**Hand-over after the visit to the flying club**

The club wants a single-seat electric tilt-rotor aircraft. Members will hop between grass fields that have no runway. It takes six a year, for itself and its sister clubs.

What they need:

- Pilot of 80 kg. Empty mass 320 kg.
- Parking bay 7.5 m wide and 6 m long, propellers included.
- A 50 km hop at 200 km/h, with two minutes of hover in all.
- A 400 V system that draws no more than 150 kW in the hover.
- No single failure in propulsion or its supply may prevent a landing. If everything fails, aircraft and pilot must still come down survivably.
- Landings on rough grass: a drop of 0.2 m with the pilot aboard, and 300 mm of clear air under the propellers when parked.
- It will be caught in showers.

The field charger is fixed: 400 V DC at 25 A, through a socket in a 22 mm panel hole.

The club's workshop has hand tools, a drill press and a hoist. Members must be able to reach the drives, change a battery and take off a control surface there. They can rivet, glue and paint, but they can't repair anything that needs an oven.

Build cost should stay under 350,000 euros each at six a year. The treasurer asked twice about spares, so one spare that fits many places is worth money to them.

We would build it as a sheet-metal and machine shop. We have no moulds or ovens for structural laminates, and two fitters for final assembly.

The designer's answer:

**What the hover asks for**

Aluminium construction puts the empty aircraft at an estimated 370 kg, so I size for 450 kg with the pilot: 4.4 kN. That already passes the mass target, and the check returns to it.

Four large rotors would be simplest. But if one stops, its diagonal partner must almost stop too, and two rotors would carry 2.2 kN each, twice their hover load. Eight rotors of 800 mm carry 550 N each. With one out, the other seven average 630 N, and I estimate 850 N each at peak.

Each needs about 40 N m at 3,900 rpm, or 16.3 kW. Eight take 131 kW at the shafts, so about 150 kW from the battery after losses.

**Where eight discs can go**

Tractor propellers tilted up would blow down on the wing. Pushers tilted down hang below and almost wholly behind its trailing edge.

A straight wing would put six discs far aft, away from pilot and battery. Sweeping it forward staggers them. With two on a canard, the mean of the discs lies 1,939 mm behind the nose, against an estimated centre of gravity at 1,970. It also lets the main spar cross behind the cockpit. Neighbouring wing discs clear each other by about 170 mm in the hover.

**An airframe without moulds**

Skins are 5052 sheet, 0.6 mm on wing and tail and 0.8 mm on the hull, bonded to frames, ribs and rigid foam. Sheet this thin would buckle alone. Doubling it on the outer wings adds 8 kg; their foam weighs 2.2 kg. Double-curved skins are pressed from laser-cut blanks, which needs forms, so that is where tooling money goes. The canard and control surfaces have single curvature and are only rolled.

Frames and ribs are flat laser-cut plate. Webs are cut and bent, with flanges that follow the skins.

The cost aim decides the main spar. A milled, tapered beam would be lighter, but three stock 6061 box sections step down instead: 60 x 80 x 6, 60 x 70 x 3 and 60 x 40 x 3. Milled 7075 spigots join them. With all wing rotors at 850 N, the moment at the centre spar's drag-bolt holes is 4.9 kN m. On a net modulus of 27,400 mm³ that is 178 MPa, against a yield of about 276. The root spar beyond its joint sees 177 MPa in bending; the closed box of skins and webs takes most of the twist.

**Tilting a running motor**

A geared drive on the hinge would sit where the motor's leads must cross. A ball-screw actuator lies along the pylon instead and pushes the top of the motor mount.

Thrust passes 40 mm from the hinge: 850 N x 0.04 m = 34 N m. An allowance of 8 kg at 0.1 m adds 8. The actuator's 2 kN on a lever of at least 50 mm gives 100 N m at both ends of travel. Its 100 mm stroke at 17 mm/s takes six seconds, and a power-off brake holds it.

The mount is milled from 7075. It turns on a 12 mm steel pin in two 6001 bearings. The phase leads cross on the hinge's axis, so their length hardly changes.

**Motor and propeller**

A bought frameless motor gives 45 N m, and 62 at peak. The peak is exactly what 850 N needs, so there is no reserve above it. It drives directly, without gears. Its shaft, in 42CrMo4, and its carrier and bell, in 7075, are turned.

Blades are carved from laminated beech, which needs no mould. At full speed each pulls 12 kN, so its root has shoulders that bear in closed 7075 hoops, and its bolts clamp sleeves and not wood. Fixed pitch saves eight pitch drives. At about 790 mm and 5,500 rpm the propeller advances at 260 km/h, above the cruise speed.

All eight stations share motor, mount, actuator, inverter and controller. That serves cost and spares together. The blades come in two hands, and the pylons' shells and side plates differ.

**Energy that survives a lost pack**

With an assumed lift-to-drag ratio of 8, drag is 550 N. Fifty kilometres then take 7.7 kWh, or 11 at 70% efficiency, and two minutes of hover take 5. One large battery could hold this, but its failure would end the flight. Four packs of 28 kg hold 20.7 kWh. With one out, each of the rest gives 150 kW / 3 / 290 V = 172 A near empty, against a rating of 250.

Each pack has its own fuse and latching contactors, so a lost control lead opens nothing. A 10 mm shielded pair runs to each inverter, through the ribs or under the floor. A separate 28 V supply with a backup battery feeds computers, servos and tilt drives. A bought parachute for 475 kg covers total failure, given enough height to open.

**Landing on grass**

Legs must be springs. I use a drop of 0.25 m for margin. Glass-epoxy rod bends about 1.6% before two thirds of its strength is used, far more than steel, so a plain rod can be the whole spring, without a pivot.

Each leg tapers from 50 to 40 mm, so its whole free length works. At an estimated 220 N/mm it sees 17 kN. On a lever of 453 mm and a modulus of 12,272 mm³ that is about 630 MPa, against 1,000. The tail rests on a similar rod with a steel shoe.

**Steering in cruise**

Ailerons, elevators and rudder share one section and one type of 10 N m servo. Full dynamic pressure at 200 km/h on the rudder, the longest, gives 182 N at 49 mm: 8.9 N m.

**Small covers and fairings**

The canopy is acrylic drawn hot over a plug. Spinners are spun aluminium. Nose cap, tips and cuffs are printed in ASA, since they carry little. Circuit boards are varnished, the large ones lie under sealed polycarbonate covers, and pylons drain through their cut-outs.

**Building and opening it**

Battery bay, cockpit and tail frames are built separately and set in the left skins. Glass angles tie the frames to the skins while the hull is open, then the right skins close it. Legs follow, then packs and equipment deck through the spine hatch. Wing ribs are threaded on the spars, then come the motors, and last the canopy and hatches.

In service, each pylon opens in two screwed halves once its sealing tape is peeled off. The packs lift out through the hatch. A control surface comes off once its pushrod, hinge bolt and spacer are out. A leg is slower, because the packs must come out first.

**Check against the brief**

- Empty mass 320 kg: missed, about 370. This is the price of aluminium. Can the club accept it?
- Pilot of 80 kg: to be tested, with 800 N on the seat, and 34 kN x 80 / 450 = 6 kN for the drop.
- Parking bay: met, 6.74 m over the propellers and 5.4 m long.
- 50 km, 200 km/h and two minutes of hover: to be tested. About 16 of 20.7 kWh are used.
- 400 V: met. 150 kW in the hover: to be tested, with no reserve.
- One failure: missed at the distribution box and the bus hub, the rest to be tested. Seven rotors give an estimated 4.9 kN in trim against 4.4, and the cell ratings need confirming. All propulsion current still passes through one distribution box. Two must replace it, each able to feed all inverters from all packs while the other is shorted. All 28 V power and commands likewise pass through one hub, whose two lanes share a case. It needs two separate hubs, each able to run every drive, servo and computer.
- Total failure: missed in a low hover, the rest to be tested. The parachute's 475 kg covers 450 only if weighing confirms that estimate, and a low hover leaves it no height to open. A faster-opening parachute and a crushable seat narrow this gap but can't close it: on the 80 mm under the seat, a fall of 10 m stops at 10 / 0.08 = 125 g. No pilot may go up until tests show every height covered.
- Drop of 0.2 m: to be tested.
- Propeller clearance: met, about 460 mm with the rotors down and 385 at the worst tilt, both at the canard.
- Showers: to be tested.
- Charger: met, a 22 mm socket rated 500 V and 25 A.
- Workshop service: to be tested on the first aircraft. Glued and taped repairs need no oven if a cold-curing epoxy is specified; a broken canopy is replaced whole.
- Cost at six a year: not costed. Stock spars, flat frames and eight equal drives serve it. Bought parts, forms and the two fitters' hours must be priced against the 350,000 euros before release.

Weak spots:

- The canard spar is the tightest member, at about 245 MPa in bending beside its root saddles' bolts with its rotor at peak, if the saddles' help isn't counted. Shear from the twist comes on top, so little is left to the yield of 276. The usual factor of 1.5 needs a wall of 5 mm, not 2.5: 245 MPa x 2,470 mm³ / 3,770 mm³ = 160 MPa. The twist adds 850 N x 384 mm / (2 x 900 mm² x 5 mm) = 36 MPa of shear, which makes √(160² + 3 x 36²) = 172 against 276 / 1.5 = 184, so a load test must confirm it.
- In cruise the main spar alone would yield near 3 g, so a wing needs a load test with its skins. Their share must be worked out first, and the spar's walls thickened if it falls short.
- The stiffness of the forward-swept wing must be proved before fast flight.
- The aircraft is unstable in pitch in cruise and depends on its three computers. It must be shown to stay controllable with any one of them failed, or get a larger tailplane.
- The wheels have no brakes. Both need one that locks, or it can roll into people with its propellers turning.

**Grounded until changed**

The model that follows still has the single box, single hub, thin canard spar, rigid seat, slower parachute and plain wheels. All six hold up its release, as do the heights that neither seat nor parachute covers. The added mass must enter the hover and parachute sums, and as much must be saved elsewhere, since the hover has no reserve.

design.py (build123d, millimetres) builds the pieces and their assembly, and ends with product, the parts list, where each made piece names the folder of its shop programs. Its other words: bodies: what moves as one, the first standing still; joins: how the copies of a body hold; joints: a tree, each at 0 in the pose drawn; stops: copies that meet at the end of a range; loops: pins that close a linkage; cables: drawn only; order: each copy with the way it comes from, and how far; show: about six seconds of the product at work; carries: the load of its use; yearly: how many are made in a year; spec: the ratings, loads, sizes and flows of such a product; drives: what moves each axis; balances: it walks, flies, swims or balances. Part 1 of 6:

FILE: design.py
"""Single-seat electric tilt-rotor aircraft with eight pusher propellers, standing on its wheels with the rotors down.

Airframe: x to the right wing, y forward from the nose, z up from the wing's chord plane. A station s lies s behind the nose (y = -s).
Pylon: the same axes, from the middle of the motor face in cruise. Motor: z along the shaft toward the spinner, from the motor face.
Control surface: z along the hinge from its root rib, x forward.
"""

import functools
import math
from bisect import bisect

from build123d import *


# ================================================================ sizes
BOND, SLIP = 0.1, 0.2  # glue line; a window is this much larger than what is bonded in it
BUTT = 0.2  # each of two skins stops this short of their joint
PLAY = 1  # a window for an extruded spar is this much larger: the spar beds on its front and lower edges, and epoxy paste fills the rest
TAPE, HOOP_TAPE, TAPE_T = 50, 60, 0.5  # two plies of glass tape lap each seam of the shells
ROOT_TAPES = {"shoulder": (1850, 2830, 25), "tailplane": (4460, 5000, 25), "fin": (4215, 5005, 15)}  # first and last station, and the lap on panel and hull
FLANGE_LAP, FLANGE_LEG = 22, 14  # a glass angle joins each frame to the skins: its lap on the skin, and on the frame
CORE_NOSE, CORE_END, CORE_TAIL = 0.04, 0.99, 10  # foam cores reach from this v to that in the panels, and this near the other trailing edges; epoxy paste fills the rest
CORE_COVER, CORE_CHANNELS = 15, [(0.04, 0.12), (0.135, 0.215), (0.395, 0.475), (0.49, 0.555), (0.635, 0.715)]  # lightening in the wing: foam left under the skin, and parts of the chord
WEB_T, WEB_FLANGE, WEB_BEND = 0.8, 14, 1  # the channels that close the boxes of wing, tail and pylons
SEAM = 0.8  # sealed gap where a skin is trimmed to another
GROUND_ANGLE = 10  # nose up, on wheels and skid

# ---- fuselage: station, half width, top, bottom
HULL = [(60, 60, -377, -499), (200, 106, -304, -560), (450, 166, -184, -636), (770, 217, -52, -704), (1230, 260, 96, -764), (1770, 282, 184, -784),
        (2300, 278, 184, -748), (2900, 242, 112, -672), (3550, 172, 6, -556), (4330, 90, -62, -396), (4700, 58, -72, -318), (5060, 26, -76, -246)]
HULL_FULLNESS = 2.35  # 2 is an ellipse
HULL_SKIN, CANOPY_WALL = 0.8, 2.5
NOSE_JOINT, CANOPY_END, HATCH_END, TAIL_END = 90, 1770, 3210, 5030
BOW_T, BOW_DEPTH, HATCH_SCREWS = 6, 20, {"front": (-105, -40, 40, 105), "rear": (-112, -80, 80, 112)}  # under the service hatch
NOSE_Z, NOSE_SPIGOT = -436, 16  # the cap's spigot is bonded into the skins
NOSE_CAP = [(NOSE_JOINT, 1), (70, 0.9), (50, 0.77), (32, 0.62), (18, 0.46), (8, 0.3), (2, 0.14)]  # station, size
PROBE_D, PROBE_LENGTH = 10, 220
SILL_Z, SILL_START, SILL_WIDTH, SILL_T = -150, 660, 24, 3
HATCH_HALF_FRONT, HATCH_HALF_REAR = 160, 115

# ---- frames: station of the front face, thickness
FRAMES = {"canard": (321, 3), "hinge": (440, 5), "foot": (590, 3), "panel": (860, 3), "seat": (CANOPY_END - 2, 4), "cradle": (1930, 3), "spar": (2100, 3),
          "parachute": (2540, 3), "saddle": (2930, 2), "hatch": (HATCH_END - 3, 3), "root": (HATCH_END, 2), "boom": (3880, 2), "fin": (4500, 3),
          "stub": (4700, 4), "tail": (4866, 3), "end": (TAIL_END - 3, 3)}
FRAME_WIDTH = 36
HATCH_JOINT = FRAMES["parachute"][0] + FRAMES["parachute"][1] / 2
DRAG_T, DRAG_WIDTH, DRAG_BOLT_X, DRAG_EDGE = 3, 40, 190, 24  # the plates that tie the centre spar to the skins and the seat frame

# ---- cockpit
FLOOR_Z, FLOOR_T, FLOOR_FROM, FLOOR_TO, FLOOR_HALF, FLOOR_TOE = -560, 3, sum(FRAMES["hinge"]) + BOND, 1060, 135, 120
KEEL_X, KEEL_T = 110, 3
SEAT_HIP, SEAT_HALF, SEAT_T, SEAT_BEND = (1380, -690), 150, 3, 5  # station and height of the corner
SEAT_PAN, SEAT_BACK = (340, 24), (620, 54)  # length, slope
CUSHION, HEADREST, HEADREST_Z = (300, 290, 35), (150, 130, 45), 30
BELT, LAP_BOLT_Z, SHOULDER_BOLT = (44, 2), -722, (74, -112)
DASH_BOTTOM, DISPLAY, DISPLAY_Z, SWITCH_Z = -300, (170, 110, 22), -165, -262
SWITCH_HOLE, SILL_SWITCH, SILL_LOBE = 22.3, (178, 1150), 56  # 22 mm panel mounts; x and station of the parachute's handle (right) and the climb lever (left)
SWITCH_PITCH, GUARD = 70, (60, 46, 2)  # master switch, key and stop button on the panel; the stop's guard: across, high, wall
STICK_STATION, STICK_BASE = 990, 64
CANOPY_PIVOT, CANOPY_OPEN, CANOPY_FRAME_T = (468, -235), 100, 5  # open, the canopy leans past its pivot
NECK_X, NECK_T, NECK_IN, NECK_OUT, NECK_SWEEP = 30, 8, 150, 172, -66  # goosenecks of the canopy's hinge
HEEL_REACH, HEEL_R, FOOT_HEIGHT, FOOT_SCREWS, APRON_END = 30, 8, 20, (652, 700), 716
LATCH_X, LATCH_STATION, LATCH_Z, LATCH_THROW, FINGER_PORT = 220, 1330, 13, 12, 36
POST_STATION, POST_WIDTH, POST_T = 1366, 20, 6

# ---- battery and equipment
MODULE, MODULE_STATION, MODULE_EYE = (172, 330, 236), 2182, 28
TRAY_Z, TRAY_HALF, TRAY_T, TRAY_HEIGHT, TRAY_BEND, TRAY_FROM, TRAY_TO = -602, 182, 2, 150, 2, 1844, 2544
TRAY_VENT, BELLY_HOLE, VENT_HOSE = 100, 22, 32
SHELF_T, SHELF_FROM, SHELF_VENT = 2, 58, 40  # under the tray, out to each skin
DECK_Z, DECK_T, DECK_HALF, DECK_FROM, DECK_TO = -290, 3, 130, 2104, 2539
BAY_HALF = 200  # the cables pass the frames beside the deck
LEDGE, LEDGE_HALF, LEDGE_SCREW_X = (15, 15), 120, 85
POWER_BOX, POWER_BOX_STATION = (250, 160, 90), 2202
CONVERTER, CONVERTER_X, CONVERTER_STATION = (110, 130, 45), 60, 2361
BUS_HUB, BUS_HUB_STATION, BUS_HUB_SCREWS = (240, 60, 45), 2476, [(-100, 0), (100, 0)]
BACKUP, BACKUP_AT, BACKUP_FOOT, BACKUP_SCREWS = (80, 80, 98), (-198, -350), 4, [(-28, 46), (28, -46)]
GLAND_AT, GLAND_THREAD, GLAND_BORE = (200, -420), 40, 28
PARACHUTE, PARACHUTE_Z = (250, 440, 200), -120
BRIDLE_WAY = {"spar": (200, 55), "parachute": (130, 44)}  # width and floor of the open notch in each frame
LUG_X, LUG_T, LUG_RIM, LUG_EYE, SPOOL_D = 15, 8, 18, (60, 68), 30  # the eye lies ahead of the spar and above it, over the centre of gravity
BOARD, BOARD_HOLES, BOARD_T, CARRIER_T = (124, 58), (110, 44), 1.6, 4.5  # controllers, computers and monitors share one outline
PLUGS = {"bus": (46, -9), "out": (46, 9), "link": (-46, 0)}  # on each of these boards
CARRIER_FLOOR, COVER_HEIGHT, COVER_WALL, COVER_PLAY, COVER_BOSS, COVER_CHAMFER = 1.5, 31.5, 2, 0.3, 7, 0.8  # the case round each board
SEAL_T, SEAL_GAP, GROMMET_HOLE, ENTRY_Z, ENTRY_X = 1.5, 1, 8, 20, -38  # the cover squeezes its foam seal by a third
COMPUTER_AT = [(195, -260), (-195, -260), (195, -330)]
RECEIVER, RECEIVER_AT, CHARGE_AT = (70, 50, 20), [(155, -10), (-155, -10)], (2000, 0.5)  # the socket: station, and place round the hull

# Legs and skid are the springs for a drop of 0.25 m at 450 kg. Each tapers from its seat to its foot, so that its whole length bends.
WHEEL_D, WHEEL_WIDTH, WHEEL_X, WHEEL_Z = 210, 60, 600, -905
LEG_D, LEG_FOOT_D, LEG_SLOPE, LEG_KNEE, LEG_LENGTH = 50, 40, 47, 515, 720
AXLE_BAR, AXLE_BEND, AXLE_END, AXLE_STUB = 30, 60, 655, 95
FERRULE_D, FERRULE_LENGTH, FERRULE_DEPTH, FERRULE_FROM, FERRULE_BOLTS = 55, 150, 80, 538, (40, 118)  # joins leg and axle; measured down the leg
SOCKET, SOCKET_LENGTH, SOCKET_CHAMFER, LEG_BOLTS, ROD_PLAY = 60, 180, 1, (15, 165), 0.25
LEG_BOLT, LEG_BOLT_LENGTH, LEG_BOLT_SHANK, LEG_BOLT_HEAD = 12, 85, 66, (18, 7.5)  # the head is low, and clears the packs: across its flats, and high
YOKE_T, YOKE_EDGE = 4, 28
LEG_HOLE, LEG_HOLE_RISE = (56, 70), 6  # the oval in the skin leaves the leg room to bend upward
AXLE_D, AXLE_LENGTH = 29.9, 108
LEG_STATION = sum(FRAMES["seat"]) + SOCKET / 2
COLLAR_D, COLLAR_WIDTH = 45, 16
COLLAR_FROM = WHEEL_WIDTH / 2 + 0.1
SKID_D, SKID_FOOT_D, SKID_Z, SKID_SLOPE, SKID_SLOT = 32, 20, -288, 14, (19, 4722, 4850)  # height at the stub frame; the slot in the belly: half width, and stations
SKID_BLOCK, SKID_BLOCK_FLOOR, SKID_SCREWS = (40, 60, 40), 20, [(-10, 29), (10, 29)]
SHOE_D, SHOE_GRIP, SHOE_HEEL, SHOE_TOE = 36, 30, 4, 24

# ---- wing: span, leading edge, trailing edge, thickness
WING_JOINT, WING_END = 680, 2955
SHOULDER = [(130, 1690, 2890, 112), (250, 1790, 2826, 109), (400, 1876, 2748, 106), (540, 1902, 2680, 104), (WING_JOINT, 1883, 2612, 102)]
WING = [SHOULDER[-1], (2970, 1122, 1511, 56)]
CAMBER = 0.015  # of the chord
SKIN, PYLON_SKIN = 0.6, 0.8  # skins of wing and tail, and of the pylons
# spars and ribs
SPAR_Z, SPAR_STATION, SPAR_KINK, SPAR_SWEEP, SPAR_STEP, SPAR_TO = 7, 2070, 700, 19.5, 950, 2458  # on the main spar's centre line
CENTRE_SPAR, ROOT_SPAR, TIP_SPAR = (60, 80, 6), (60, 70, 3), (60, 40, 3)  # box sections: width, height, wall
# the spigots that join them: inner box, outer box, sweep, the boxes' distance from the middle, arm, and the bore in each arm
SPIGOTS = {"knee": (CENTRE_SPAR, ROOT_SPAR, SPAR_SWEEP, 14, 150, (40, 44)), "step": (ROOT_SPAR, TIP_SPAR, 0, 0.5, 100, (44, 25))}
SPIGOT_LEAD_IN, WEB_BOLT_HOLE = 3, 28
SPAR_BOLT_X, SLEEVES = (-170, -60, 60, 170), {"centre": (12, 20), "canard": (8, 14), "tail": (6, 12)}  # the bolt and the sleeve of each spar
REAR_SPAR, REAR_SPAR_STATION, REAR_SPAR_SWEEP, REAR_SPAR_FROM, REAR_SPAR_TO = (20, 20, 2), 2320, 23, -14, 2540
TUBE, FIN_SPAR = (30, 25, 2.5), 20  # box of the rear carry-through and the tail spar; square bar in the fin
CARRY_HALF = 445
RIB_T, HINGE_RIB_T = 2, 6
SHOULDER_RIBS, WING_RIBS = (300, 430), (960, 1720, 2560)
LOOM_HOLE, LOOM_BEHIND = 50, 66
TUNNEL, TUNNEL_RISE, BOLT_POCKET = (0.9, 0.7), 18, (30, 110, 28)  # in the cores: the loom's way, as parts of its holes, and the room round a spigot's bolt

# ---- tail: span, leading edge, trailing edge, thickness
TAIL_Z, TAIL_TE, TAIL_SETTING, FIN_TE = -172, 5010, -2, 5020
TIP_CHORD, TIP_THICK = 275, 34
ELEVATOR_ROOT, ELEVATOR_TIP, RUDDER_ROOT, RUDDER_TIP = 245, 1082, -14, 978
TAILPLANE = [(20, 4290, TAIL_TE, 80), (90, 4405, TAIL_TE, 70), (160, 4487, TAIL_TE, 62), (ELEVATOR_ROOT, 4526, TAIL_TE, 58), (400, 4566, TAIL_TE, 54),
             (750, 4653, TAIL_TE, 43), (ELEVATOR_TIP, TAIL_TE - TIP_CHORD, TAIL_TE, TIP_THICK)]
FIN = [(-100, 4060, FIN_TE, 86), (-40, 4190, FIN_TE, 80), (30, 4360, FIN_TE, 70), (130, 4490, FIN_TE, 61), (260, 4540, FIN_TE, 56), (600, 4637, FIN_TE, 45),
       (RUDDER_TIP, FIN_TE - TIP_CHORD, FIN_TE, TIP_THICK)]
TAILPLANE_RIBS, FIN_RIBS, FIN_FOOT = (130, 660), (300, 630), -235
FRONT_SPAR_T, FRONT_SPAR_ROOT, FRONT_SPAR_TIP = 6, 44, 22  # tapered bars at the centres of lift
TAIL_BOLT_X, FIN_BOLT_Z = {"stub": 36, "tail": 22}, (-110, -222)
ROOT_SEAMS = {"tailplane": ELEVATOR_ROOT, "fin": 140}  # where each root fairing ends

# ---- control surfaces
FLAP_CHORD, FLAP_NOSE, FLAP_SKIN, FLAP_SHROUD = 98, 14, 0.5, 9  # hinge to trailing edge, nose radius, wall, cut-out ahead of the hinge
AILERON_ROOT, AILERON_SPAN = 2265, 636
FLAP_GAP, HORN_T, PLUG_T, PIVOT_D, PIVOT_LENGTH, BUSH_D = 1.1, 6, 6, 5, 20, 7
FLAP_SPAR = (26.9, 1)  # round tube: outside and wall
PIVOT_SEAT = PIVOT_D - 0.02  # the dowels are pressed in
PIVOT_REACH, HINGE_SPACER, HINGE_BOLT, ANCHOR_T, KEY_WAY = 3, 5, 20, 8, 11  # with its bolt and spacer out, a surface slides off its dowel
HORN, PUSHROD, PUSHROD_T = 48, 122, 5  # horn and servo arm; hinge to servo shaft
SERVO, SERVO_SHAFT, SERVO_SCREWS, SERVO_SQUARE = (60, 26, 42), 14, (18, 38), 8
ARM_SQUARE, PIN_BORE = SERVO_SQUARE - 0.02, PIVOT_D + 0.02  # the arm is pressed on its square; 0.04 of play at each pin is 0.1 degree
SERVO_SLOT, SERVO_BAY, BAY_CORNER = 13, (50, 38, 51, 45), 6  # the servo's cover reaches ahead of its shaft, behind it, inboard and outboard

# ---- canard: a rolled section of two radii
CANARD_Z, CANARD_LE, CANARD_FROM, CANARD_TO = -395, 210, 100, 702
CANARD_NOSE, CANARD_NOSE_TURN, CANARD_FLANK, CANARD_FLANK_TURN, CANARD_LAND = 11, 79, 410, 26, 2
CANARD_SPAR, CANARD_SPAR_HALF, CANARD_RIBS, CANARD_BOLT_X = (50, 25, 2.5), 812, (190, 670), 58
CANARD_RIB_T, ARM_X, ARM_T, ARM_HEIGHT, ARM_TENON = 3, 76, 4, 70, 24
SADDLE_T, SADDLE_HEIGHT, SADDLE_LENGTH, SADDLE_BOLTS = 2.5, 22, 49, (15, 26)  # channels over and under the spar; their bolts about its axis
# the cuffs that blend it into the nose and the pylons: span, and size of the section
CUFFS, CUFF_EDGE = {"root": [(85, 1.56), (130, 1.27), (170, 1.12), (215, 1.03), (265, 1)], "tip": [(625, 1), (665, 1.025), (CANARD_TO, 1.1)]}, {"root": 1.5, "tip": 2.2}

# ---- pylons: span, station of the motor face, height, length
PYLONS = {"canard": (770, 660, CANARD_Z, 700), "inner": (1240, 2775, 0, 800), "middle": (2105, 2340, 0, 800), "tip": (2970, 1900, 0, 800)}
PYLON_R, PYLON_NOSE, PYLON_SLIMNESS = 80, 400, 0.28
PYLON_CUT_OUT = [(-5, -20), (68, -52), (68, -90), (-5, -90)]  # clears the tilting motor
PYLON_BAND, PYLON_PATCH = (130, 175), (535, 280, 90)  # on the canard's pylons: the band's edges; the oval on the nose: its middle, length and width
# inside the pylon
CHEEK_X, CHEEK_T, CHEEK_TOP, CHEEK_BOTTOM, CHEEK_BARREL, CHEEK_RIB = 33, 3, 35, -55, 330, 605
PYLON_WEB, PYLON_WEB_SLOPE, PYLON_WEB_TOP = 255, 7.5, 32
NOTCH_HALF, NOTCH_END = 40, 620
RINGS, RING_T, COVER_SCREWS = (88, 232), 6, (45, 135, 235, 305)
INLET, INLET_AT = (16, 110, 7), [(-18, 310), (18, 310)]  # cooling slots underneath: width, length, corner
UNIT_AT, INVERTER, DUCT, FAN = (163, -8), (128, 58, 28), 38, (36, 28)
RING_SLOT, RING_SLOT_AT, RING_LOBE = (26, 58, 6), (54, -9), (49, -41, 18)
TERMINAL_BOX = (64, 14, 20)  # on each long side of the inverter
HINGE_AHEAD, HINGE_BELOW, LEVER, TILT = 20, 40, 50, 90
TRUNNION, PIN_D, PIN_HEAD = (300, 10), 12, 18
ACTUATOR_SHUT = TRUNNION[0] - HINGE_AHEAD - LEVER
STROKE, ROD_D, EYE_WIDTH = 2 * LEVER, 12, 12

# ---- motor mount
MOUNT_HALF, MOUNT_BACK, MOUNT_HEIGHT, MOUNT_DOME, MOUNT_RIM, LEVER_HALF = 32, 46, 84, 42, 3, 18
EAR, MOTOR_BOLT_CIRCLE, MOTOR_BOLT_ANGLE = (98, 48, 7), 86, 22
SLOT_FLOOR, MOUNT_WINDOW, SENSOR_BORE, SENSOR_DEPTH, SPIGOT_D, SPIGOT = 57, (44, 26), 44, 16.2, 54, 3
SENSOR_BOARD, SENSOR_PAD_T, SENSOR_SCREWS, SENSOR_LEAD = (36, 24), 1, 27, 17
HINGE_BEARING, MOTOR_BEARING = (12, 17.1, 28, 8), (25, 32, 47, 12)  # 6001 and 6005: bore, inner ring, outside, width
HINGE_SEAT = HINGE_BEARING[2] - 0.02  # N7: the outer rings are pressed in
MOTOR_SEAT = MOTOR_BEARING[2] - 0.035  # P7, with retaining compound, for the warm carrier; the bearings have C4 play, which takes up this fit and the carrier's growth
LEAD_D, LEAD_HOLES, GUIDE_SCREW, GUIDE_T = 5, [(44, -39), (49, -33), (53, -26.5)], (36, -28.5), 3  # the phase leads enter the motor beside the hinge's axis
THERMISTOR_LEAD, THERMISTOR_EYE = 3, (55.5, -19.5)

# ---- motor, inside
FLANGE_D, FLANGE_T, STATOR_BORE, STATOR_D, STACK_FROM, STACK_TO, CARRIER_END = 100, 9, 64, 130, 18, 62, 70
TEETH, POLES, AIR_GAP, MAGNET_RING_D, END_WINDING = 18, 20, 0.8, 145, 7
BELL_D, BELL_FROM, WEB_FROM, WEB_TO, VENT_D, VENT_CIRCLE, VENT_COUNT = 150, 3, 80, 85, 10, 123, 18
SHAFT_END, SHAFT_THREAD, SHAFT_FLANGE_D, SHAFT_FLANGE_FROM, SHAFT_BORE, SHAFT_BORE_DEPTH = -9.5, 20, 90, 72, 16, 70
MAGNET_SEAT = 1  # the sensor's magnet stands clear of the steel
SPACER_D, SPACER_CHAMFER = 30, 0.4
PROP_BOLT, PROP_BOLT_CIRCLE, ROOT_T, HUB_T, HUB_R, HUB_ARM = 8, 75, 50, 6, 56, 16
HUB_FROM = WEB_TO + ROOT_T
# A blade's 12 kN at full speed bear on two shoulders in the hoops, and on the sleeves of its bolts.
SHOULDER_R, REBATE_R, HOOP_T, PROP_SLEEVE = 50, 74, 6, 12
SPINNER = [(70, WEB_TO + 0.5), (67, 110), (61.5, HUB_FROM - 1), (61.5, HUB_FROM + HUB_T + 1), (52, 172), (29, 232), (11, 276), (5, 289)]  # radius, height
SPINNER_HOLE, SPINNER_POINT = 4, 3.5  # the spun cone has a straight band for its screws, and a small flat at its point with a hole that drains it
SPINNER_WALL, BLADE_NOTCH, BELL_LIP = 1, (68, 133, 6), (2, 3)  # a notch's width, top and corner; the lip round the spinner's skirt: width and height
# blade: radius, chord, pitch angle, thickness, roundness (1 an ellipse, 0 an aerofoil)
PROP_R, BLADE_CAMBER = 400, 0.04
BLADE = [(8, 112, 0, 86, 1), (32, 96, 0, 78, 1), (56, 64, 10, 52, 1), (78, 54, 26, 30, 0.7), (105, 70, 31, 20, 0.2), (145, 84, 30, 14, 0), (200, 92, 27, 11, 0),
         (280, 90, 23.5, 8.5, 0), (350, 70, 21.5, 6, 0), (385, 47, 20.5, 4.5, 0), (PROP_R, 28, 20, 3.5, 0)]

CLEARANCE = {3: 3.4, 4: 4.5, 6: 6.6, 8: 8.4, 10: 10.5, 12: 12.5}
PITCH = {3: 0.5, 4: 0.7, 5: 0.8, 6: 1, 8: 1.25, 10: 1.5, 12: 1.75}
UP, DOWN = (Align.CENTER, Align.CENTER, Align.MIN), (Align.CENTER, Align.CENTER, Align.MAX)


# ================================================================ shapes that several pieces share
def sin(degrees):
    return math.sin(math.radians(degrees))


def cos(degrees):
    return math.cos(math.radians(degrees))


def tan(degrees):
    return math.tan(math.radians(degrees))


def steps(a, b, count=48):
    return [a + (b - a) * k / count for k in range(count + 1)]


def limit(holds, inside, outside):
    """Where a condition stops holding, between two values."""
    for _ in range(24):
        middle = (inside + outside) / 2
        inside, outside = (middle, outside) if holds(middle) else (inside, middle)
    return outside


def corners(length, width):
    return [(i * length / 2, j * width / 2) for i in (-1, 1) for j in (-1, 1)]


def fair(rows, at):
    """The row at `at`, on smooth curves through the rows."""
    xs = [r[0] for r in rows]
    rates = [[(v - u) / (b[0] - a[0]) for u, v in zip(a, b)] for a, b in zip(rows, rows[1:])]
    inner = [[(p * (c - b) + q * (b - a)) / (c - a) for p, q in zip(rates[i], rates[i + 1])] for i, (a, b, c) in enumerate(zip(xs, xs[1:], xs[2:]))]
    first, last = ([(3 * r - s) / 2 for r, s in zip(rates[i], (inner or rates)[i])] for i in (0, -1))
    slopes = [first, *inner, last]
    k = min(max(bisect(xs, at) - 1, 0), len(rows) - 2)
    h = xs[k + 1] - xs[k]
    t = (at - xs[k]) / h
    return [(1 + 2 * t) * (1 - t) ** 2 * a + t * (1 - t) ** 2 * h * p + t * t * (3 - 2 * t) * b + t * t * (t - 1) * h * q
            for a, b, p, q in zip(rows[k], rows[k + 1], slopes[k], slopes[k + 1])]


def hull_point(s, v):
    """The fuselage at station s; v runs from the keel (-1) over the right side to the spine (0) and down the left side (1)."""
    _, half, top, bottom = fair(HULL, s)
    across, up = -math.sin(math.pi * v), math.cos(math.pi * v)
    r = (abs(across) ** HULL_FULLNESS + abs(up) ** HULL_FULLNESS) ** (-1 / HULL_FULLNESS)
    return Vector(half * r * across, -s, (top + bottom) / 2 + (top - bottom) / 2 * r * up)


def naca(v):
    """Half thickness of a four-digit section of thickness 1, at v * v of its chord."""
    c = v * v
    return 5 * (0.2969 * abs(v) - 0.126 * c - 0.3516 * c**2 + 0.2843 * c**3 - 0.1036 * c**4)


def aerofoil(rows, camber=0.0):
    """The surface of a panel at span x; v runs from the trailing edge below (-1) over the nose (0) to the trailing edge above (1)."""

    def point(x, v):
        _, lead, trail, thick = fair(rows, x)
        c = v * v
        return Vector(x, -lead - (trail - lead) * c, math.copysign(thick * naca(v) + c * (SKIN + BUTT), v) + 4 * camber * (trail - lead) * c * (1 - c))

    return point


shoulder_point, wing_point = aerofoil(SHOULDER, CAMBER), aerofoil(WING, CAMBER)
tailplane_point, fin_point = aerofoil(TAILPLANE), aerofoil(FIN)


def chord_at(surface, x, s):
    """The v of the upper surface at station s."""
    lead, trail = -surface(x, 0).Y, -surface(x, 1).Y
    return math.sqrt((s - lead) / (trail - lead))


def under(surface, u, v, depth, plate=0.0):
    """The point of section u that lies `depth` under the surface; a square-edged plate of that thickness about u stays as deep at both faces."""
    along, around = surface(u + 0.5, v) - surface(u - 0.5, v), surface(u, v + 1e-4) - surface(u, v - 1e-4)
    axis = Vector(0, -1, 0) if surface is hull_point else Vector(1, 0, 0)
    inward, normal = axis.cross(around).normalized(), along.cross(around).normalized()
    return surface(u, v) + inward * ((depth + abs(normal.dot(axis)) * plate / 2) / abs(inward.dot(normal)))


def curve(surface, u, v0, v1, depth=0.0, count=32):
    return Edge.make_spline([under(surface, u, v, depth) for v in steps(v0, v1, count)], parameters=list(range(count + 1)))


def closed(*edges):
    """A wire of the edges, each joined to the next by a straight line."""
    return Wire([e for a, b in zip(edges, edges[1:] + edges[:1]) for e in (a, Edge.make_line(a @ 1, b @ 0))])


def skin(surface, sections, v0, v1, wall):
    """A sheet of even wall under the surface."""
    return Solid.make_loft([closed(curve(surface, u, v0, v1), curve(surface, u, v1, v0, wall)) for u in sections])


def core(surface, sections, v0, v1, depth=0.0, count=32):
    """The solid inside the surface."""
    return Solid.make_loft([closed(curve(surface, u, v0, v1, depth, count)) for u in sections])


def tape(surface, sections, edges, count=16, ruled=False):
    """Tape laid on the outside of the surface; edges gives the v of its two edges at each section."""
    return Solid.make_loft([closed(curve(surface, u, *edges(u), -BOND, count), curve(surface, u, *edges(u)[::-1], -BOND - TAPE_T, count)) for u in sections], ruled)


def make_seam_tape(surface, start, end, seam):
    """Laps two skins along their seam: the keel, the spine or a leading edge."""

    def edges(u):
        return [limit(lambda v: (surface(u, v) - surface(u, seam)).length < TAPE / 2, seam, seam + reach) for reach in (-0.5, 0.5)]

    with BuildPart() as piece:
        add(tape(surface, steps(start, end, 24), edges))
    return piece.part


def angle_section(lap, inward):
    """The section of a glass angle: one leg lies along the lap's points, which start in the corner, and the other runs inward from there."""
    heel, skin_side = lap[0] + (lap[1] - lap[0]).normalized() * TAPE_T, [p + inward * TAPE_T for p in lap[:0:-1]]
    return Wire.make_polygon([*lap, *skin_side, heel + inward * TAPE_T, heel + inward * FLANGE_LEG, lap[0] + inward * FLANGE_LEG])


def prism(plane, points, start, end):
    """An outline on a plane, drawn out from start to end along its normal."""
    return Solid.extrude(plane.offset(start) * Face(Wire.make_polygon(points)), plane.z_dir * (end - start))


def block(x0, x1, y0, y1, z0, z1):
    return Solid.make_box(abs(x1 - x0), abs(y1 - y0), abs(z1 - z0), Plane((min(x0, x1), min(y0, y1), min(z0, z1))))


def window(u, v, width, height):
    """The corners of a rectangle about (u, v)."""
    return [(u - width / 2, v - height / 2), (u + width / 2, v - height / 2), (u + width / 2, v + height / 2), (u - width / 2, v + height / 2)]


def spar_window(y, z, width, height):
    """The corners of the window for an extruded box about (y, z)."""
    shift = (PLAY - SLIP) / 2
    return window(y - shift, z + shift, width + PLAY, height + PLAY)


def other_hand(shape):
    """The piece for the left side."""
    with BuildPart() as piece:
        add(shape)
        mirror(about=Plane.YZ, mode=Mode.REPLACE)
    return piece.part


def turned(outline):
    """A round piece about z, from its (radius, height) outline."""
    with BuildPart() as piece:
        with BuildSketch(Plane.XZ):
            Polygon(*outline, align=None)
        revolve(axis=Axis.Z)
    return piece.part


def box_tube(size, start, end):
    """A length of rectangular tube along x; size is its width along y, its height and its wall."""
    width, height, wall = size
    with BuildPart() as tube:
        with BuildSketch(Plane.YZ.offset(start)):
            Rectangle(width, height)
            Rectangle(width - 2 * wall, height - 2 * wall, mode=Mode.SUBTRACT)
        extrude(amount=end - start)
    return tube.part


def walk(start, heading, moves):
    """Edges from a start point: a move is a length, or (radius, turn to the left)."""
    here, edges = Vector(start), []
    for move in moves:
        if isinstance(move, tuple):
            radius, turn = move
            side = math.copysign(90, turn)
            centre = here + Vector(cos(heading + side), sin(heading + side)) * radius
            middle, end = (centre + (here - centre).rotate(Axis.Z, turn * part) for part in (0.5, 1))
            edges.append(Edge.make_three_point_arc(here, middle, end))
            heading += turn
        else:
            end = here + Vector(cos(heading), sin(heading)) * move
            edges.append(Edge.make_line(here, end))
        here = end
    return edges


def strip(start, heading, moves, thickness):
    """The section of bent sheet: one face walks the moves, and the metal lies to its left."""
    beside = Vector(start) + Vector(cos(heading + 90), sin(heading + 90)) * thickness
    near = walk(start, heading, moves)
    far = walk(beside, heading, [(m[0] - math.copysign(thickness, m[1]), m[1]) if isinstance(m, tuple) else m for m in moves])
    return Face(Wire([*near, *far, Edge.make_line(near[0] @ 0, far[0] @ 0), Edge.make_line(near[-1] @ 1, far[-1] @ 1)]))


def channel_moves(half, lean=0.0):
    """Start, heading and moves round the outside of a channel with its back on the x axis; its flanges lean outward."""
    turn, radius = 90 - lean, WEB_BEND + WEB_T
    tangent = radius * tan(turn / 2)
    flange = WEB_FLANGE - tangent
    return (-half - WEB_FLANGE * sin(lean), WEB_FLANGE * cos(lean)), -turn, [flange, (radius, turn), 2 * (half - tangent), (radius, turn), flange]


def filled(start, heading, moves):
    """The face inside a walk that is closed by a straight line."""
    edges = walk(start, heading, moves)
    return Face(Wire([*edges, Edge.make_line(edges[-1] @ 1, edges[0] @ 0)]))


# ================================================================ fuselage
HULL_SECTIONS = {"nose": (NOSE_JOINT, CANOPY_END), "centre": (CANOPY_END, HATCH_END), "boom": (HATCH_END, TAIL_END)}
LEG_TOP = Vector(LEG_KNEE - LEG_LENGTH * cos(LEG_SLOPE), -LEG_STATION, WHEEL_Z + LEG_LENGTH * sin(LEG_SLOPE))
LEG_WAY = Vector(cos(LEG_SLOPE), 0, -sin(LEG_SLOPE))
CARRY_STATION = FRAMES["parachute"][0] - BOND - TUBE[0] / 2
TAIL_SPAR_STATION = FRAMES["tail"][0] - BOND - TUBE[0] / 2
FIN_SPAR_STATION = sum(FRAMES["tail"]) + BOND + FIN_SPAR / 2
CANARD_SPAR_STATION = FRAMES["canard"][0] - CANARD_SPAR[0] / 2
TAILPLANE_PLACE = Pos(0, -TAIL_TE, TAIL_Z) * Rot(TAIL_SETTING, 0, 0) * Pos(0, TAIL_TE, 0)
FIN_PLACE = Rot(0, -90, 0)
TAIL_SPAR_Z = (TAILPLANE_PLACE * Pos(0, -TAIL_SPAR_STATION, 0)).position.Z
FRONT_SPAR_FROM = {"tailplane": sum(FRAMES["stub"]) + BOND, "fin": FRAMES["stub"][0] - BOND - FRONT_SPAR_T}
FRONT_SPAR_Z = (TAILPLANE_PLACE * Pos(0, -FRONT_SPAR_FROM["tailplane"] - FRONT_SPAR_T / 2, 0)).position.Z
TAIL_LEAD = (4760, TAIL_Z - 9)  # where the elevator servos' leads leave the boom
TAIL_LEAD_HOLE = (35, -140, 16)  # they and the rudder's pass the stub frame here
MODULE_AT = [(x, y - MODULE_STATION) for x, y in corners(MODULE[0] + 4, MODULE[1] + 6)]
MODULE_SCREWS = (-130, 130)
# (x, y, diameter): holes that drain the battery bay and let a key reach its screws, and one under each pack for its vent hose
BELLY_HOLES = [hole for x, y in MODULE_AT if x > 0 for hole in (*[(x, y + along, BELLY_HOLE) for along in MODULE_SCREWS], (x, y, VENT_HOSE + 1))]
BOWS = {"front": sum(FRAMES["seat"]) + BOND, "rear": FRAMES["parachute"][0] - BOND - BOW_T}


def hull_at(station, x, seam, depth=0.0):
    """The height of the belly (seam -1) or the spine (seam 0) at x, `depth` under the surface."""
    return under(hull_point, station, limit(lambda v: under(hull_point, station, v, depth).X < x, seam, -0.5), depth).Z


def hull_side(station, z):
    """The v of the right side at height z."""
    return limit(lambda v: hull_point(station, v).Z > z, 0, -1)


def on_hull(s, v):
    """A plane on the hull's surface, its z pointing out."""
    around, along = hull_point(s, v + 1e-4) - hull_point(s, v - 1e-4), hull_point(s + 1, v) - hull_point(s - 1, v)
    return Plane(hull_point(s, v), z_dir=around.cross(along))


def hatch_outline(gap=0.0):
    return [(k * (half + gap), -s) for k, half, s in ((1, HATCH_HALF_FRONT, CANOPY_END - 5), (-1, HATCH_HALF_FRONT, CANOPY_END - 5),
                                                       (-1, HATCH_HALF_REAR, HATCH_END + 5), (1, HATCH_HALF_REAR, HATCH_END + 5))]


def hull_windows(part):
    """Openings in a side skin as (y, z) outlines: for the canard, the spars and the looms."""
    if part == "nose":
        outline = canard_section(-SEAM).outer_wire()
        return [[(p.X, p.Y + CANARD_Z) for p in (edge @ t for edge in outline.order_edges() for t in steps(0, 1, 10 if edge.geom_type == GeomType.CIRCLE else 1)[:-1])]]
    if part == "centre":
        return [window(-SPAR_STATION, SPAR_Z, CENTRE_SPAR[0] + 2, CENTRE_SPAR[1] + 2),
                window(-SPAR_STATION - LOOM_BEHIND, SPAR_Z, LOOM_HOLE, LOOM_HOLE), window(-CARRY_STATION, SPAR_Z, TUBE[0] + 2, TUBE[1] + 2)]
    return [window(-TAIL_SPAR_STATION, TAIL_SPAR_Z, TUBE[0] + 2, TUBE[1] + 2), window(-TAIL_LEAD[0], TAIL_LEAD[1], 24, 16),
            window(-FRONT_SPAR_FROM["tailplane"] - FRONT_SPAR_T / 2 - 1, FRONT_SPAR_Z, FRONT_SPAR_T + 2.2, FRONT_SPAR_ROOT + 2)]


def leg_exit():
    return LEG_TOP + LEG_WAY * limit(lambda along: near_hull(LEG_TOP + LEG_WAY * along), 0, LEG_LENGTH)


def leg_hole_at():
    return -LEG_STATION, leg_exit().Z + LEG_HOLE_RISE


def leg_hole():
    with BuildSketch(Plane.YZ) as oval:
        with Locations(leg_hole_at()):
            SlotOverall(*LEG_HOLE[::-1], rotation=90)
    return oval.sketch


def seam_notch(seam, front, rear):
    """What is trimmed off a side skin at the spine (seam 0) or the belly (seam -1), between two (half width, station) ends."""
    edge = Edge.make_spline([(-s, hull_at(s, x, seam, HULL_SKIN)) for x, s in zip(steps(front[0], rear[0], 16), steps(front[1], rear[1], 16))])
    beyond = -900 if seam else 300
    return Solid.extrude(Plane.YZ * Face(closed(edge, Edge.make_line((-rear[1], beyond), (-front[1], beyond)))), (400, 0, 0))


@functools.cache
def make_hull_skin(part):
    """The right skin of the nose, the centre or the boom."""
    start, end = HULL_SECTIONS[part]
    with BuildPart() as piece:
        add(skin(hull_point, steps(start + BUTT, end - BUTT), -1, 0, HULL_SKIN))
        add(block(-5, BUTT, 0, -TAIL_END, -900, 300), mode=Mode.SUBTRACT)
        for outline in hull_windows(part):
            add(prism(Plane.YZ, outline, 0, 400), mode=Mode.SUBTRACT)
        if part == "nose":
            add(block(-5, 400, 0, -TAIL_END, SILL_Z - BUTT, 300), mode=Mode.SUBTRACT)
        if part == "centre":
            add(seam_notch(0, (HATCH_HALF_FRONT + SEAM, CANOPY_END - 5), (HATCH_HALF_REAR + SEAM, HATCH_END + 5)), mode=Mode.SUBTRACT)
            extrude(leg_hole(), 400, dir=(1, 0, 0), mode=Mode.SUBTRACT)
            for x, y, d in BELLY_HOLES:
                with Locations((x, y, TRAY_Z)):
                    Cylinder(d / 2, 300, align=DOWN, mode=Mode.SUBTRACT)
        if part == "boom":
            add(seam_notch(0, (FRONT_SPAR_ROOT / 2 + 2, FRONT_SPAR_FROM["fin"] - 4), (12, FIN_SPAR_STATION + 21)), mode=Mode.SUBTRACT)  # for the fin's spars and servo
            add(seam_notch(-1, *[(SKID_SLOT[0], s) for s in SKID_SLOT[1:]]), mode=Mode.SUBTRACT)
    return piece.part


def make_left_centre_skin():
    """It carries the charge socket, under the wing."""
    with BuildPart() as piece:
        add(other_hand(make_hull_skin("centre")))
        with Locations(on_hull(*CHARGE_AT)):
            Cylinder(SWITCH_HOLE / 2, 10, mode=Mode.SUBTRACT)
    return piece.part


# the hull's taped seams: from station, to station, and keel (-1) or spine (0)
HULL_SEAMS = {"Nose keel": (NOSE_JOINT + 1, CANOPY_END - HOOP_TAPE / 2 - BUTT, -1), "Centre keel": (CANOPY_END + HOOP_TAPE / 2 + BUTT, HATCH_END - HOOP_TAPE / 2 - BUTT, -1),
              "Boom keel": (HATCH_END + HOOP_TAPE / 2 + BUTT, SKID_SLOT[1] - 2, -1), "Nose spine": (NOSE_JOINT + 1, 480, 0), "Boom spine": (HATCH_END + 2, 4140, 0)}


def make_hoop_tape(station):
    """Laps two sections of the hull: from sill to sill at the seat frame, and round to the parachute's cover at the boom."""
    top = hull_side(station, SILL_Z - 4 if station == CANOPY_END else hull_at(station, HATCH_HALF_REAR + 6, 0))
    with BuildPart() as piece:
        add(tape(hull_point, steps(station - HOOP_TAPE / 2, station + HOOP_TAPE / 2, 3), lambda u: (-2 - top, top), 64))
        if station == CANOPY_END:
            extrude(leg_hole(), 400, both=True, mode=Mode.SUBTRACT)
    return piece.part


HATCHES = {"service": (CANOPY_END, HATCH_JOINT), "parachute": (HATCH_JOINT, HATCH_END)}


@functools.cache
def hatch_screws(bow):
    """Planes on the service hatch over a bow, their z pointing out."""
    s = BOWS[bow] + BOW_T / 2
    return [on_hull(s, math.copysign(limit(lambda v: hull_point(s, -v).X < abs(x), 0, 0.5), -x)) for x in HATCH_SCREWS[bow]]


def make_hatch(name):
    """On the spine: the cover that the parachute's rocket tears off, or the hatch over battery and power box, whose nylon screws the bridle breaks."""
    start, end = HATCHES[name]
    with BuildPart() as hatch:
        add(skin(hull_point, steps(start + BUTT, end - BUTT, 24), -0.25, 0.25, HULL_SKIN))
        add(prism(Plane.XY, hatch_outline(), -100, 300), mode=Mode.INTERSECT)
        if name == "service":
            with Locations(*[plane for bow in BOWS for plane in hatch_screws(bow)]):
                Cylinder(CLEARANCE[3] / 2, 10, mode=Mode.SUBTRACT)
    return hatch.part


def bow_screws(bow):
    """The same planes, in the bow's own coordinates."""
    return [Plane(Plane.XZ.offset(BOWS[bow]).location.inverse() * plane.location) for plane in hatch_screws(bow)]


def bridle_way(frame, rim=0.0):
    """The notch that the parachute's bridle lies in. It is open upward, so that the bridle rises clear to its lugs."""
    width, floor = BRIDLE_WAY[frame]
    with BuildSketch() as notch:
        with Locations((0, floor + 200)):
            RectangleRounded(width + 2 * rim, 400 + 2 * rim, 50 + rim)
    return notch.sketch


def bow_face(bow):
    with BuildSketch() as opening:
        add(hull_opening(BOWS[bow], BOW_DEPTH))
        if bow == "rear":
            add(bridle_way("parachute", BOW_DEPTH), mode=Mode.SUBTRACT)
    with BuildSketch() as outline:
        add(hull_section(BOWS[bow], BOW_T, HULL_SKIN + 0.02))
        add(opening.sketch, mode=Mode.SUBTRACT)
        if bow == "rear":
            add(bridle_way("parachute"), mode=Mode.SUBTRACT)
        Rectangle(2 * (HATCH_SCREWS[bow][-1] + 12), 400, align=(Align.CENTER, Align.MIN), mode=Mode.INTERSECT)
    return outline.face()


def make_hatch_bow(bow):
    with BuildPart() as piece:
        extrude(bow_face(bow), BOW_T, dir=(0, 0, 1))
        with Locations(*bow_screws(bow)):
            Cylinder(1.5, 20, mode=Mode.SUBTRACT)
    return piece.part


def make_nose_cap():
    with BuildPart() as cap:
        rim = [hull_point(NOSE_JOINT, v) - Vector(0, -NOSE_JOINT, NOSE_Z) for v in steps(-1, 1, 24)[:-1]]
        add(Solid.make_loft([Wire([Edge.make_spline([p * size + Vector(0, -s, 0) for p in rim], periodic=True)]) for s, size in NOSE_CAP]))
        add(Solid.make_loft([Plane.XZ.offset(s) * Pos(0, -NOSE_Z) * hull_section(s, 0).outer_wire() for s in steps(NOSE_JOINT - 2, NOSE_JOINT + NOSE_SPIGOT, 3)]))
        with BuildSketch(Plane.XZ):
            Circle(PROBE_D / 2 + 0.2)
        extrude(amount=NOSE_JOINT + NOSE_SPIGOT, mode=Mode.SUBTRACT)
    return cap.part


def near_hull(point, gap=SEAM):
    """True inside the fuselage, or within that gap of it."""
    _, half, top, bottom = fair(HULL, -point.Y)
    return abs(point.X / (half + gap)) ** HULL_FULLNESS + abs((2 * point.Z - top - bottom) / (top - bottom + 2 * gap)) ** HULL_FULLNESS < 1


def hull_section(station, thickness, depth=HULL_SKIN + BOND):
    """The face of a plate that stands across the fuselage, `depth` under its surface."""
    points = [under(hull_point, station + thickness / 2, v, depth, thickness) for v in steps(-1, 1, 64)[:-1]]
    return Face(Wire([Edge.make_spline([(p.X, p.Z) for p in points], periodic=True)]))


def hull_opening(station, width):
    """The opening of a ring frame of that width."""
    _, half, top, bottom = fair(HULL, station)
    middle = (top + bottom) / 2
    points = [hull_point(station, v) for v in steps(-1, 1, 32)[:-1]]
    return Face(Wire([Edge.make_spline([(p.X * (1 - width / half), middle + (p.Z - middle) * (1 - width / (top - middle))) for p in points], periodic=True)]))


@functools.cache
def waterline(z, depth, end=FRAMES["seat"][0] - 1):
    """The plan of the cockpit at height z, `depth` under the surface."""
    solid = core(hull_point, steps(FRAMES["hinge"][0], end), -0.55, 0.55, depth, 40)
    return Pos(0, 0, -z) * (solid - block(-400, 400, 0, -TAIL_END, z, -900)).faces().sort_by(Axis.Z)[0]


def frame_place(name):
    return Plane.XZ.offset(FRAMES[name][0]).location

# Each flange: its frame, its side (1 aft), and its runs up the hull from height to height; it stops at what crosses it. None is the keel or the spine.
FLANGES = {"Canard": ("canard", 1, [(None, CANARD_Z - 30), (CANARD_Z + 30, None)]), "Hinge": ("hinge", -1, [(None, None)]), "Foot": ("foot", 1, [(None, FLOOR_Z - 12)]),
           "Panel": ("panel", -1, [(None, SILL_Z - 10)]), "Seat front": ("seat", -1, [(None, -766), (-748, SILL_Z - 10)]),
           "Seat rear": ("seat", 1, [(None, -660), (-540, SILL_Z - 10), (SILL_Z + 8, -42), (-24, 42), (62, 112)]), "Cradle": ("cradle", 1, [(None, TRAY_Z + 90)]),
           "Spar": ("spar", 1, [(None, TRAY_Z - 14), (TRAY_Z + 6, -26), (42, 124)]), "Parachute": ("parachute", 1, [(None, 106)]), "Saddle": ("saddle", 1, [(None, -226)]),
           "Hatch": ("hatch", -1, [(None, 4)]), "Root": ("root", 1, [(None, None)]), "Boom": ("boom", 1, [(None, None)]), "Fin": ("fin", 1, [(None, None)]),
           "Stub": ("stub", -1, [(-280, -105)]), "Tail": ("tail", 1, [(-250, -190), (-164, -108)])}


def make_frame_flange(name):
    frame, way, runs = FLANGES[name]
    face = (sum(FRAMES[frame]) if way > 0 else FRAMES[frame][0]) + way * BOND

    def section(v):
        lap = [under(hull_point, face + way * along, v, HULL_SKIN + BOND) for along in (0, FLANGE_LAP)]
        return angle_section(lap, (lap[0] - hull_point(face, v)).normalized())

    with BuildPart() as flange:
        for low, high in runs:
            bottom, top = -1 if low is None else hull_side(face, low), -0.002 if high is None else hull_side(face, high)
            for start, end in [(-2 - top, top)] if low is None else [(bottom, -bottom)] if high is None else [(bottom, top), (-top, -bottom)]:
                add(Solid.make_loft([section(v) for v in steps(start, end, 4 + round(32 * (end - start)))]))
    return flange.part


# Level plates that lie against the side skins, from frame to frame: the height of the underside, the thickness, and the two frames.
SIDE_PLATES = {"Upper drag": (SPAR_Z + CENTRE_SPAR[1] / 2, DRAG_T, "seat", "spar"), "Lower drag": (SPAR_Z - CENTRE_SPAR[1] / 2 - DRAG_T, DRAG_T, "seat", "spar"),
               "Shelf": (TRAY_Z - SHELF_T, SHELF_T, "spar", "parachute")}


def inside_skin(station, z):
    """The point at height z that lies a glue line inside the right skin."""
    return under(hull_point, station, limit(lambda v: under(hull_point, station, v, HULL_SKIN + BOND).Z > z, 0, -1), HULL_SKIN + BOND)


def side_plate_edge(name):
    z, thickness, front, rear = SIDE_PLATES[name]
    return Edge.make_spline([(min(inside_skin(s, z + up).X for up in (0, thickness)), -s) for s in steps(sum(FRAMES[front]) + BOND, FRAMES[rear][0] - BOND, 8)])


def make_drag_plate(name):
    """Bolted over or under the centre spar. It takes the rotors' thrust and the parachute's pull lengthwise into the skin and the seat frame."""
    edge, inner = side_plate_edge(name), DRAG_BOLT_X - DRAG_EDGE
    front, rear = edge @ 0, edge @ 1
    with BuildPart() as plate:
        with BuildSketch():
            with BuildLine():
                add(edge)
                Polyline(rear, (inner, rear.Y), (inner, CENTRE_SPAR[0] - SPAR_STATION), (front.X - DRAG_WIDTH, front.Y), front)
            make_face()
            with Locations((DRAG_BOLT_X, -SPAR_STATION)):
                Circle(CLEARANCE[12] / 2, mode=Mode.SUBTRACT)
        extrude(amount=DRAG_T, dir=(0, 0, 1))
    return plate.part


def on_shelf(y):
    return FRAMES["spar"][0] < -y < FRAMES["parachute"][0]


def make_tray_shelf():
    """The packs' screws clamp it under the tray; it takes their weight in a crash lengthwise into the skin."""
    edge = side_plate_edge("Shelf")
    with BuildPart() as shelf:
        with BuildSketch():
            add(Face(closed(edge, Edge.make_line((SHELF_FROM, (edge @ 1).Y), (SHELF_FROM, (edge @ 0).Y)))))
            for x, y, d in BELLY_HOLES:
                if on_shelf(y):
                    with Locations((x, y)):
                        Circle((CLEARANCE[8] if d == BELLY_HOLE else SHELF_VENT) / 2, mode=Mode.SUBTRACT)
        extrude(amount=SHELF_T, dir=(0, 0, 1))
    return shelf.part


def make_plate_flange(name):
    """Under a side plate on each side, between the frames' flanges."""
    z, _, front, rear = SIDE_PLATES[name]
    stations = steps(sum(FRAMES[front]) + FLANGE_LAP + 1, FRAMES[rear][0] - CENTRE_SPAR[0] - 2, 6)
    with BuildPart() as flange:
        add(Solid.make_loft([angle_section([inside_skin(s, z - BOND - down) for down in steps(0, FLANGE_LAP, 3)], Vector(-1, 0, 0)) for s in stations]))
        mirror(about=Plane.YZ)
    return flange.part


def make_ring_frame(name):
    station, thickness = FRAMES[name]
    with BuildPart() as frame:
        with BuildSketch():
            add(hull_section(station, thickness))
            add(hull_opening(station, FRAME_WIDTH), mode=Mode.SUBTRACT)
        extrude(amount=thickness, dir=(0, 0, 1))
    return frame.part


def make_canard_frame():
    with BuildPart() as frame:
        with BuildSketch():
            add(hull_section(*FRAMES["canard"]))
            with Locations((0, CANARD_Z)):
                with GridLocations(2 * CANARD_FROM + 94, 0, 2, 1):
                    Rectangle(100, 42, mode=Mode.SUBTRACT)  # the canard's skins pass here
                with GridLocations(2 * CANARD_BOLT_X, 0, 2, 1):
                    Circle(CLEARANCE[8] / 2, mode=Mode.SUBTRACT)
                with GridLocations(2 * ARM_X + ARM_T, 0, 2, 1):
                    Rectangle(ARM_T + SLIP, ARM_HEIGHT + SLIP, mode=Mode.SUBTRACT)
                with Locations((0, 85), (0, -110)):
                    SlotOverall(130, 90, mode=Mode.SUBTRACT)
        extrude(amount=FRAMES["canard"][1], dir=(0, 0, 1))
    return frame.part


def make_hinge_frame():
    """Its top carries the canopy's hinge, and its cross-bar the ends of the canard's arms."""
    with BuildSketch() as openings:
        add(hull_opening(FRAMES["hinge"][0], FRAME_WIDTH - 10))
        Polygon(*window(0, CANOPY_PIVOT[1] + 70, 400, 200), align=None, mode=Mode.SUBTRACT)
        Polygon(*window(0, CANARD_Z, 400, 2 * ARM_TENON), align=None, mode=Mode.SUBTRACT)
    with BuildPart() as frame:
        with BuildSketch():
            add(hull_section(*FRAMES["hinge"]))
            add(openings.sketch, mode=Mode.SUBTRACT)
            with Locations(*[(k * (ARM_X + ARM_T / 2), CANARD_Z) for k in (1, -1)]):
                Rectangle(ARM_T + SLIP, ARM_TENON + SLIP, mode=Mode.SUBTRACT)
            with Locations((-NECK_X / 2, CANOPY_PIVOT[1]), (NECK_X / 2, CANOPY_PIVOT[1])):
                Circle(CLEARANCE[6] / 2, mode=Mode.SUBTRACT)
        extrude(amount=FRAMES["hinge"][1], dir=(0, 0, 1))
    return frame.part


def make_foot_frame():
    """Props the front of the floor."""
    with BuildPart() as frame:
        with BuildSketch():
            add(hull_section(*FRAMES["foot"]))
            Polygon(*window(0, FLOOR_Z - BOND + 400, 600, 800), align=None, mode=Mode.SUBTRACT)
            with Locations((0, FLOOR_Z - 52)):
                SlotOverall(140, 54, mode=Mode.SUBTRACT)
        extrude(amount=FRAMES["foot"][1], dir=(0, 0, 1))
    return frame.part


def make_panel_frame():
    """The frame over the pilot's knees; its top is the instrument panel."""
    station, thickness = FRAMES["panel"]
    with BuildSketch() as legroom:
        add(hull_opening(station, FRAME_WIDTH))
        Polygon(*window(0, (DASH_BOTTOM + FLOOR_Z - BOND) / 2, 600, DASH_BOTTOM - FLOOR_Z + BOND), align=None, mode=Mode.INTERSECT)
    with BuildSketch() as canopy_room:
        Polygon(*window(0, SILL_Z - SILL_T - BOND + 200, 600, 400), align=None)
        add(hull_opening(station, FRAME_WIDTH + 6), mode=Mode.SUBTRACT)
    with BuildPart() as frame:
        with BuildSketch():
            add(hull_section(station, thickness))
            add([legroom.sketch, canopy_room.sketch], mode=Mode.SUBTRACT)
            with Locations((0, FLOOR_Z - 70)):
                SlotOverall(170, 90, mode=Mode.SUBTRACT)
            with Locations((0, SWITCH_Z)):
                with GridLocations(SWITCH_PITCH, 0, 3, 1):
                    Circle(SWITCH_HOLE / 2, mode=Mode.SUBTRACT)
            with Locations((0, DISPLAY_Z)):
                Circle(20, mode=Mode.SUBTRACT)
                with Locations(*corners(*BOARD_HOLES)):
                    Circle(CLEARANCE[4] / 2, mode=Mode.SUBTRACT)
        extrude(amount=thickness, dir=(0, 0, 1))
    return frame.part


def leg_bolts():
    return [(k * (LEG_TOP + LEG_WAY * along).X, (LEG_TOP + LEG_WAY * along).Z) for k in (1, -1) for along in LEG_BOLTS]


def seat_frame_taps():
    return [(x + u, z + v) for x, z in COMPUTER_AT for u, v in corners(*BOARD_HOLES)] + [(x + u, z) for x, z in RECEIVER_AT for u in (-30, 30)]


def make_seat_frame():
    """The firewall between cockpit and battery bay: sealed to the skins, with glands for the cables. It carries the legs, the headrest and the shoulder straps,
    and on the cockpit's side the computers, the receivers and the backup battery."""
    sill = under(hull_point, CANOPY_END, hull_side(CANOPY_END, SILL_Z), SILL_WIDTH).X - 2
    with BuildPart() as frame:
        with BuildSketch():
            add(hull_section(*FRAMES["seat"]))
            with Locations(*[(k * (sill + SILL_WIDTH), SILL_Z - SILL_T / 2) for k in (1, -1)]):
                Rectangle(2 * SILL_WIDTH, SILL_T + SLIP, mode=Mode.SUBTRACT)
            with Locations(*[(k * GLAND_AT[0], GLAND_AT[1]) for k in (1, -1)]):
                Circle(GLAND_THREAD / 2 + 0.25, mode=Mode.SUBTRACT)
            with Locations(*[(BACKUP_AT[0] + u, BACKUP_AT[1] - v) for u, v in BACKUP_SCREWS]):
                Circle(2, mode=Mode.SUBTRACT)
            with Locations(*leg_bolts()):
                Circle(CLEARANCE[LEG_BOLT] / 2, mode=Mode.SUBTRACT)
            with Locations(*[(k * SHOULDER_BOLT[0], SHOULDER_BOLT[1]) for k in (1, -1)]):
                Circle(CLEARANCE[8] / 2, mode=Mode.SUBTRACT)
            with Locations(*seat_frame_taps()):
                Circle(1.5, mode=Mode.SUBTRACT)
        extrude(amount=FRAMES["seat"][1], dir=(0, 0, 1))
    return frame.part


def battery_window():
    """The opening of the frames that the battery's tray lies in, and the lightening hole under it."""
    with BuildSketch() as opening:
        Polygon(*window(0, (TRAY_Z - BOND + DECK_Z - 30) / 2, 2 * (TRAY_HALF + BOND), DECK_Z - 30 - TRAY_Z + BOND), align=None)
        with Locations((0, TRAY_Z - 60)):
            SlotOverall(170, 70)
    return opening.sketch


def make_cradle_frame():
    with BuildPart() as frame:
        with BuildSketch():
            add(hull_section(*FRAMES["cradle"]))
            add(battery_window(), mode=Mode.SUBTRACT)
            Polygon(*window(0, TRAY_Z + 100 + 400, 600, 800), align=None, mode=Mode.SUBTRACT)
        extrude(amount=FRAMES["cradle"][1], dir=(0, 0, 1))
    return frame.part


def make_spar_frame():
    with BuildPart() as frame:
        with BuildSketch():
            add(hull_section(*FRAMES["spar"]))
            add(battery_window(), mode=Mode.SUBTRACT)
            Polygon(*window(0, DECK_Z + 110, 2 * BAY_HALF, 220), align=None, mode=Mode.SUBTRACT)
            add(bridle_way("spar"), mode=Mode.SUBTRACT)
            with Locations((0, SPAR_Z)):
                RectangleRounded(2 * (LUG_X + LUG_T + 2), CENTRE_SPAR[1] + 2 * (LUG_RIM + 2), 2, mode=Mode.SUBTRACT)  # the bridle's lugs
            with Locations(*[(x, SPAR_Z) for x in SPAR_BOLT_X]):
                Circle(CLEARANCE[12] / 2, mode=Mode.SUBTRACT)
        extrude(amount=FRAMES["spar"][1], dir=(0, 0, 1))
    return frame.part


PARACHUTE_BOLTS = (210, 150)


def make_parachute_frame():
    with BuildPart() as frame:
        with BuildSketch():
            add(hull_section(*FRAMES["parachute"]))
            add(battery_window(), mode=Mode.SUBTRACT)
            Polygon(*window(0, DECK_Z + 25, 2 * (DECK_HALF + 10), 50), align=None, mode=Mode.SUBTRACT)
            add(bridle_way("parachute"), mode=Mode.SUBTRACT)
            with Locations((0, PARACHUTE_Z)):
                RectangleRounded(160, 150, 30, mode=Mode.SUBTRACT)
                with GridLocations(350, 0, 2, 1):
                    SlotOverall(150, 70, rotation=90, mode=Mode.SUBTRACT)
                with Locations(*corners(*PARACHUTE_BOLTS)):
                    Circle(CLEARANCE[8] / 2, mode=Mode.SUBTRACT)
        extrude(amount=FRAMES["parachute"][1], dir=(0, 0, 1))
    return frame.part


def make_bridle_lug():
    """(y, z) about the centre spar, which it encloses."""
    (ahead, up), edge = LUG_EYE, SPOOL_D / 2 + 9
    wide, tall = (size / 2 + LUG_RIM for size in CENTRE_SPAR[:2])
    with BuildPart() as lug:
        with BuildSketch() as outline:
            Polygon((-wide, -tall), (wide, -tall), (ahead + edge, up - edge), (ahead + edge, up + edge), (ahead - edge, up + edge), (-wide, tall), align=None)
            fillet(outline.vertices(), 16)
            Polygon(*spar_window(0, 0, *CENTRE_SPAR[:2]), align=None, mode=Mode.SUBTRACT)
            with Locations(LUG_EYE):
                Circle(CLEARANCE[12] / 2, mode=Mode.SUBTRACT)
        extrude(amount=LUG_T)
    return lug.part


def make_bridle_spool():
    """The bridle's sewn eye lies round it."""
    return ring(CLEARANCE[12], SPOOL_D, 2 * LUG_X)


def make_saddle_frame():
    """The rear end of the parachute's canister lies on it."""
    station, thickness = FRAMES["saddle"]
    top = PARACHUTE_Z - PARACHUTE[2] / 2 - BOND
    with BuildSketch() as opening:
        add(hull_opening(station, FRAME_WIDTH))
        Polygon(*window(0, top - 2 * FRAME_WIDTH + 400, 600, 800), align=None, mode=Mode.SUBTRACT)
    with BuildPart() as frame:
        with BuildSketch():
            add(hull_section(station, thickness))
            add(opening.sketch, mode=Mode.SUBTRACT)
            Polygon(*window(0, top + 400, 600, 800), align=None, mode=Mode.SUBTRACT)
        extrude(amount=thickness, dir=(0, 0, 1))
    return frame.part


def tail_bolts(frame):
    """(x, z) of the bolts in a frame: two for the tailplane's spar, and two for the fin's."""
    return [(k * TAIL_BOLT_X[frame], FRONT_SPAR_Z if frame == "stub" else TAIL_SPAR_Z) for k in (1, -1)] + [(0, z) for z in FIN_BOLT_Z]


def skid_height(station):
    return SKID_Z - (station - FRAMES["stub"][0]) * tan(SKID_SLOPE)


def make_skid_frame(name):
    """One of the three frames of the tail. The skid passes the first two, and its blocks are screwed to them.
    The front spars of tailplane and fin are bonded and bolted to the second, and their rear spars to the third."""
    station, thickness = FRAMES[name]
    with BuildPart() as frame:
        with BuildSketch():
            add(hull_section(station, thickness))
            if name != "tail":
                with Locations((0, skid_height(station + thickness / 2))):
                    SlotOverall(SKID_D + 4, SKID_D + 2, rotation=90, mode=Mode.SUBTRACT)
                with Locations(*[(x, skid_height(station) + up) for x, up in SKID_SCREWS]):
                    Circle(CLEARANCE[8] / 2, mode=Mode.SUBTRACT)
            if name == "fin":
                with Locations((0, -140)):
                    Circle(38, mode=Mode.SUBTRACT)
            else:
                with Locations(*tail_bolts(name)):
                    Circle(CLEARANCE[6] / 2, mode=Mode.SUBTRACT)
            if name == "stub":
                with Locations(*[(k * TAIL_LEAD_HOLE[0], TAIL_LEAD_HOLE[1]) for k in (1, -1)]):
                    Circle(TAIL_LEAD_HOLE[2] / 2, mode=Mode.SUBTRACT)
        extrude(amount=FRAMES[name][1], dir=(0, 0, 1))
    return frame.part
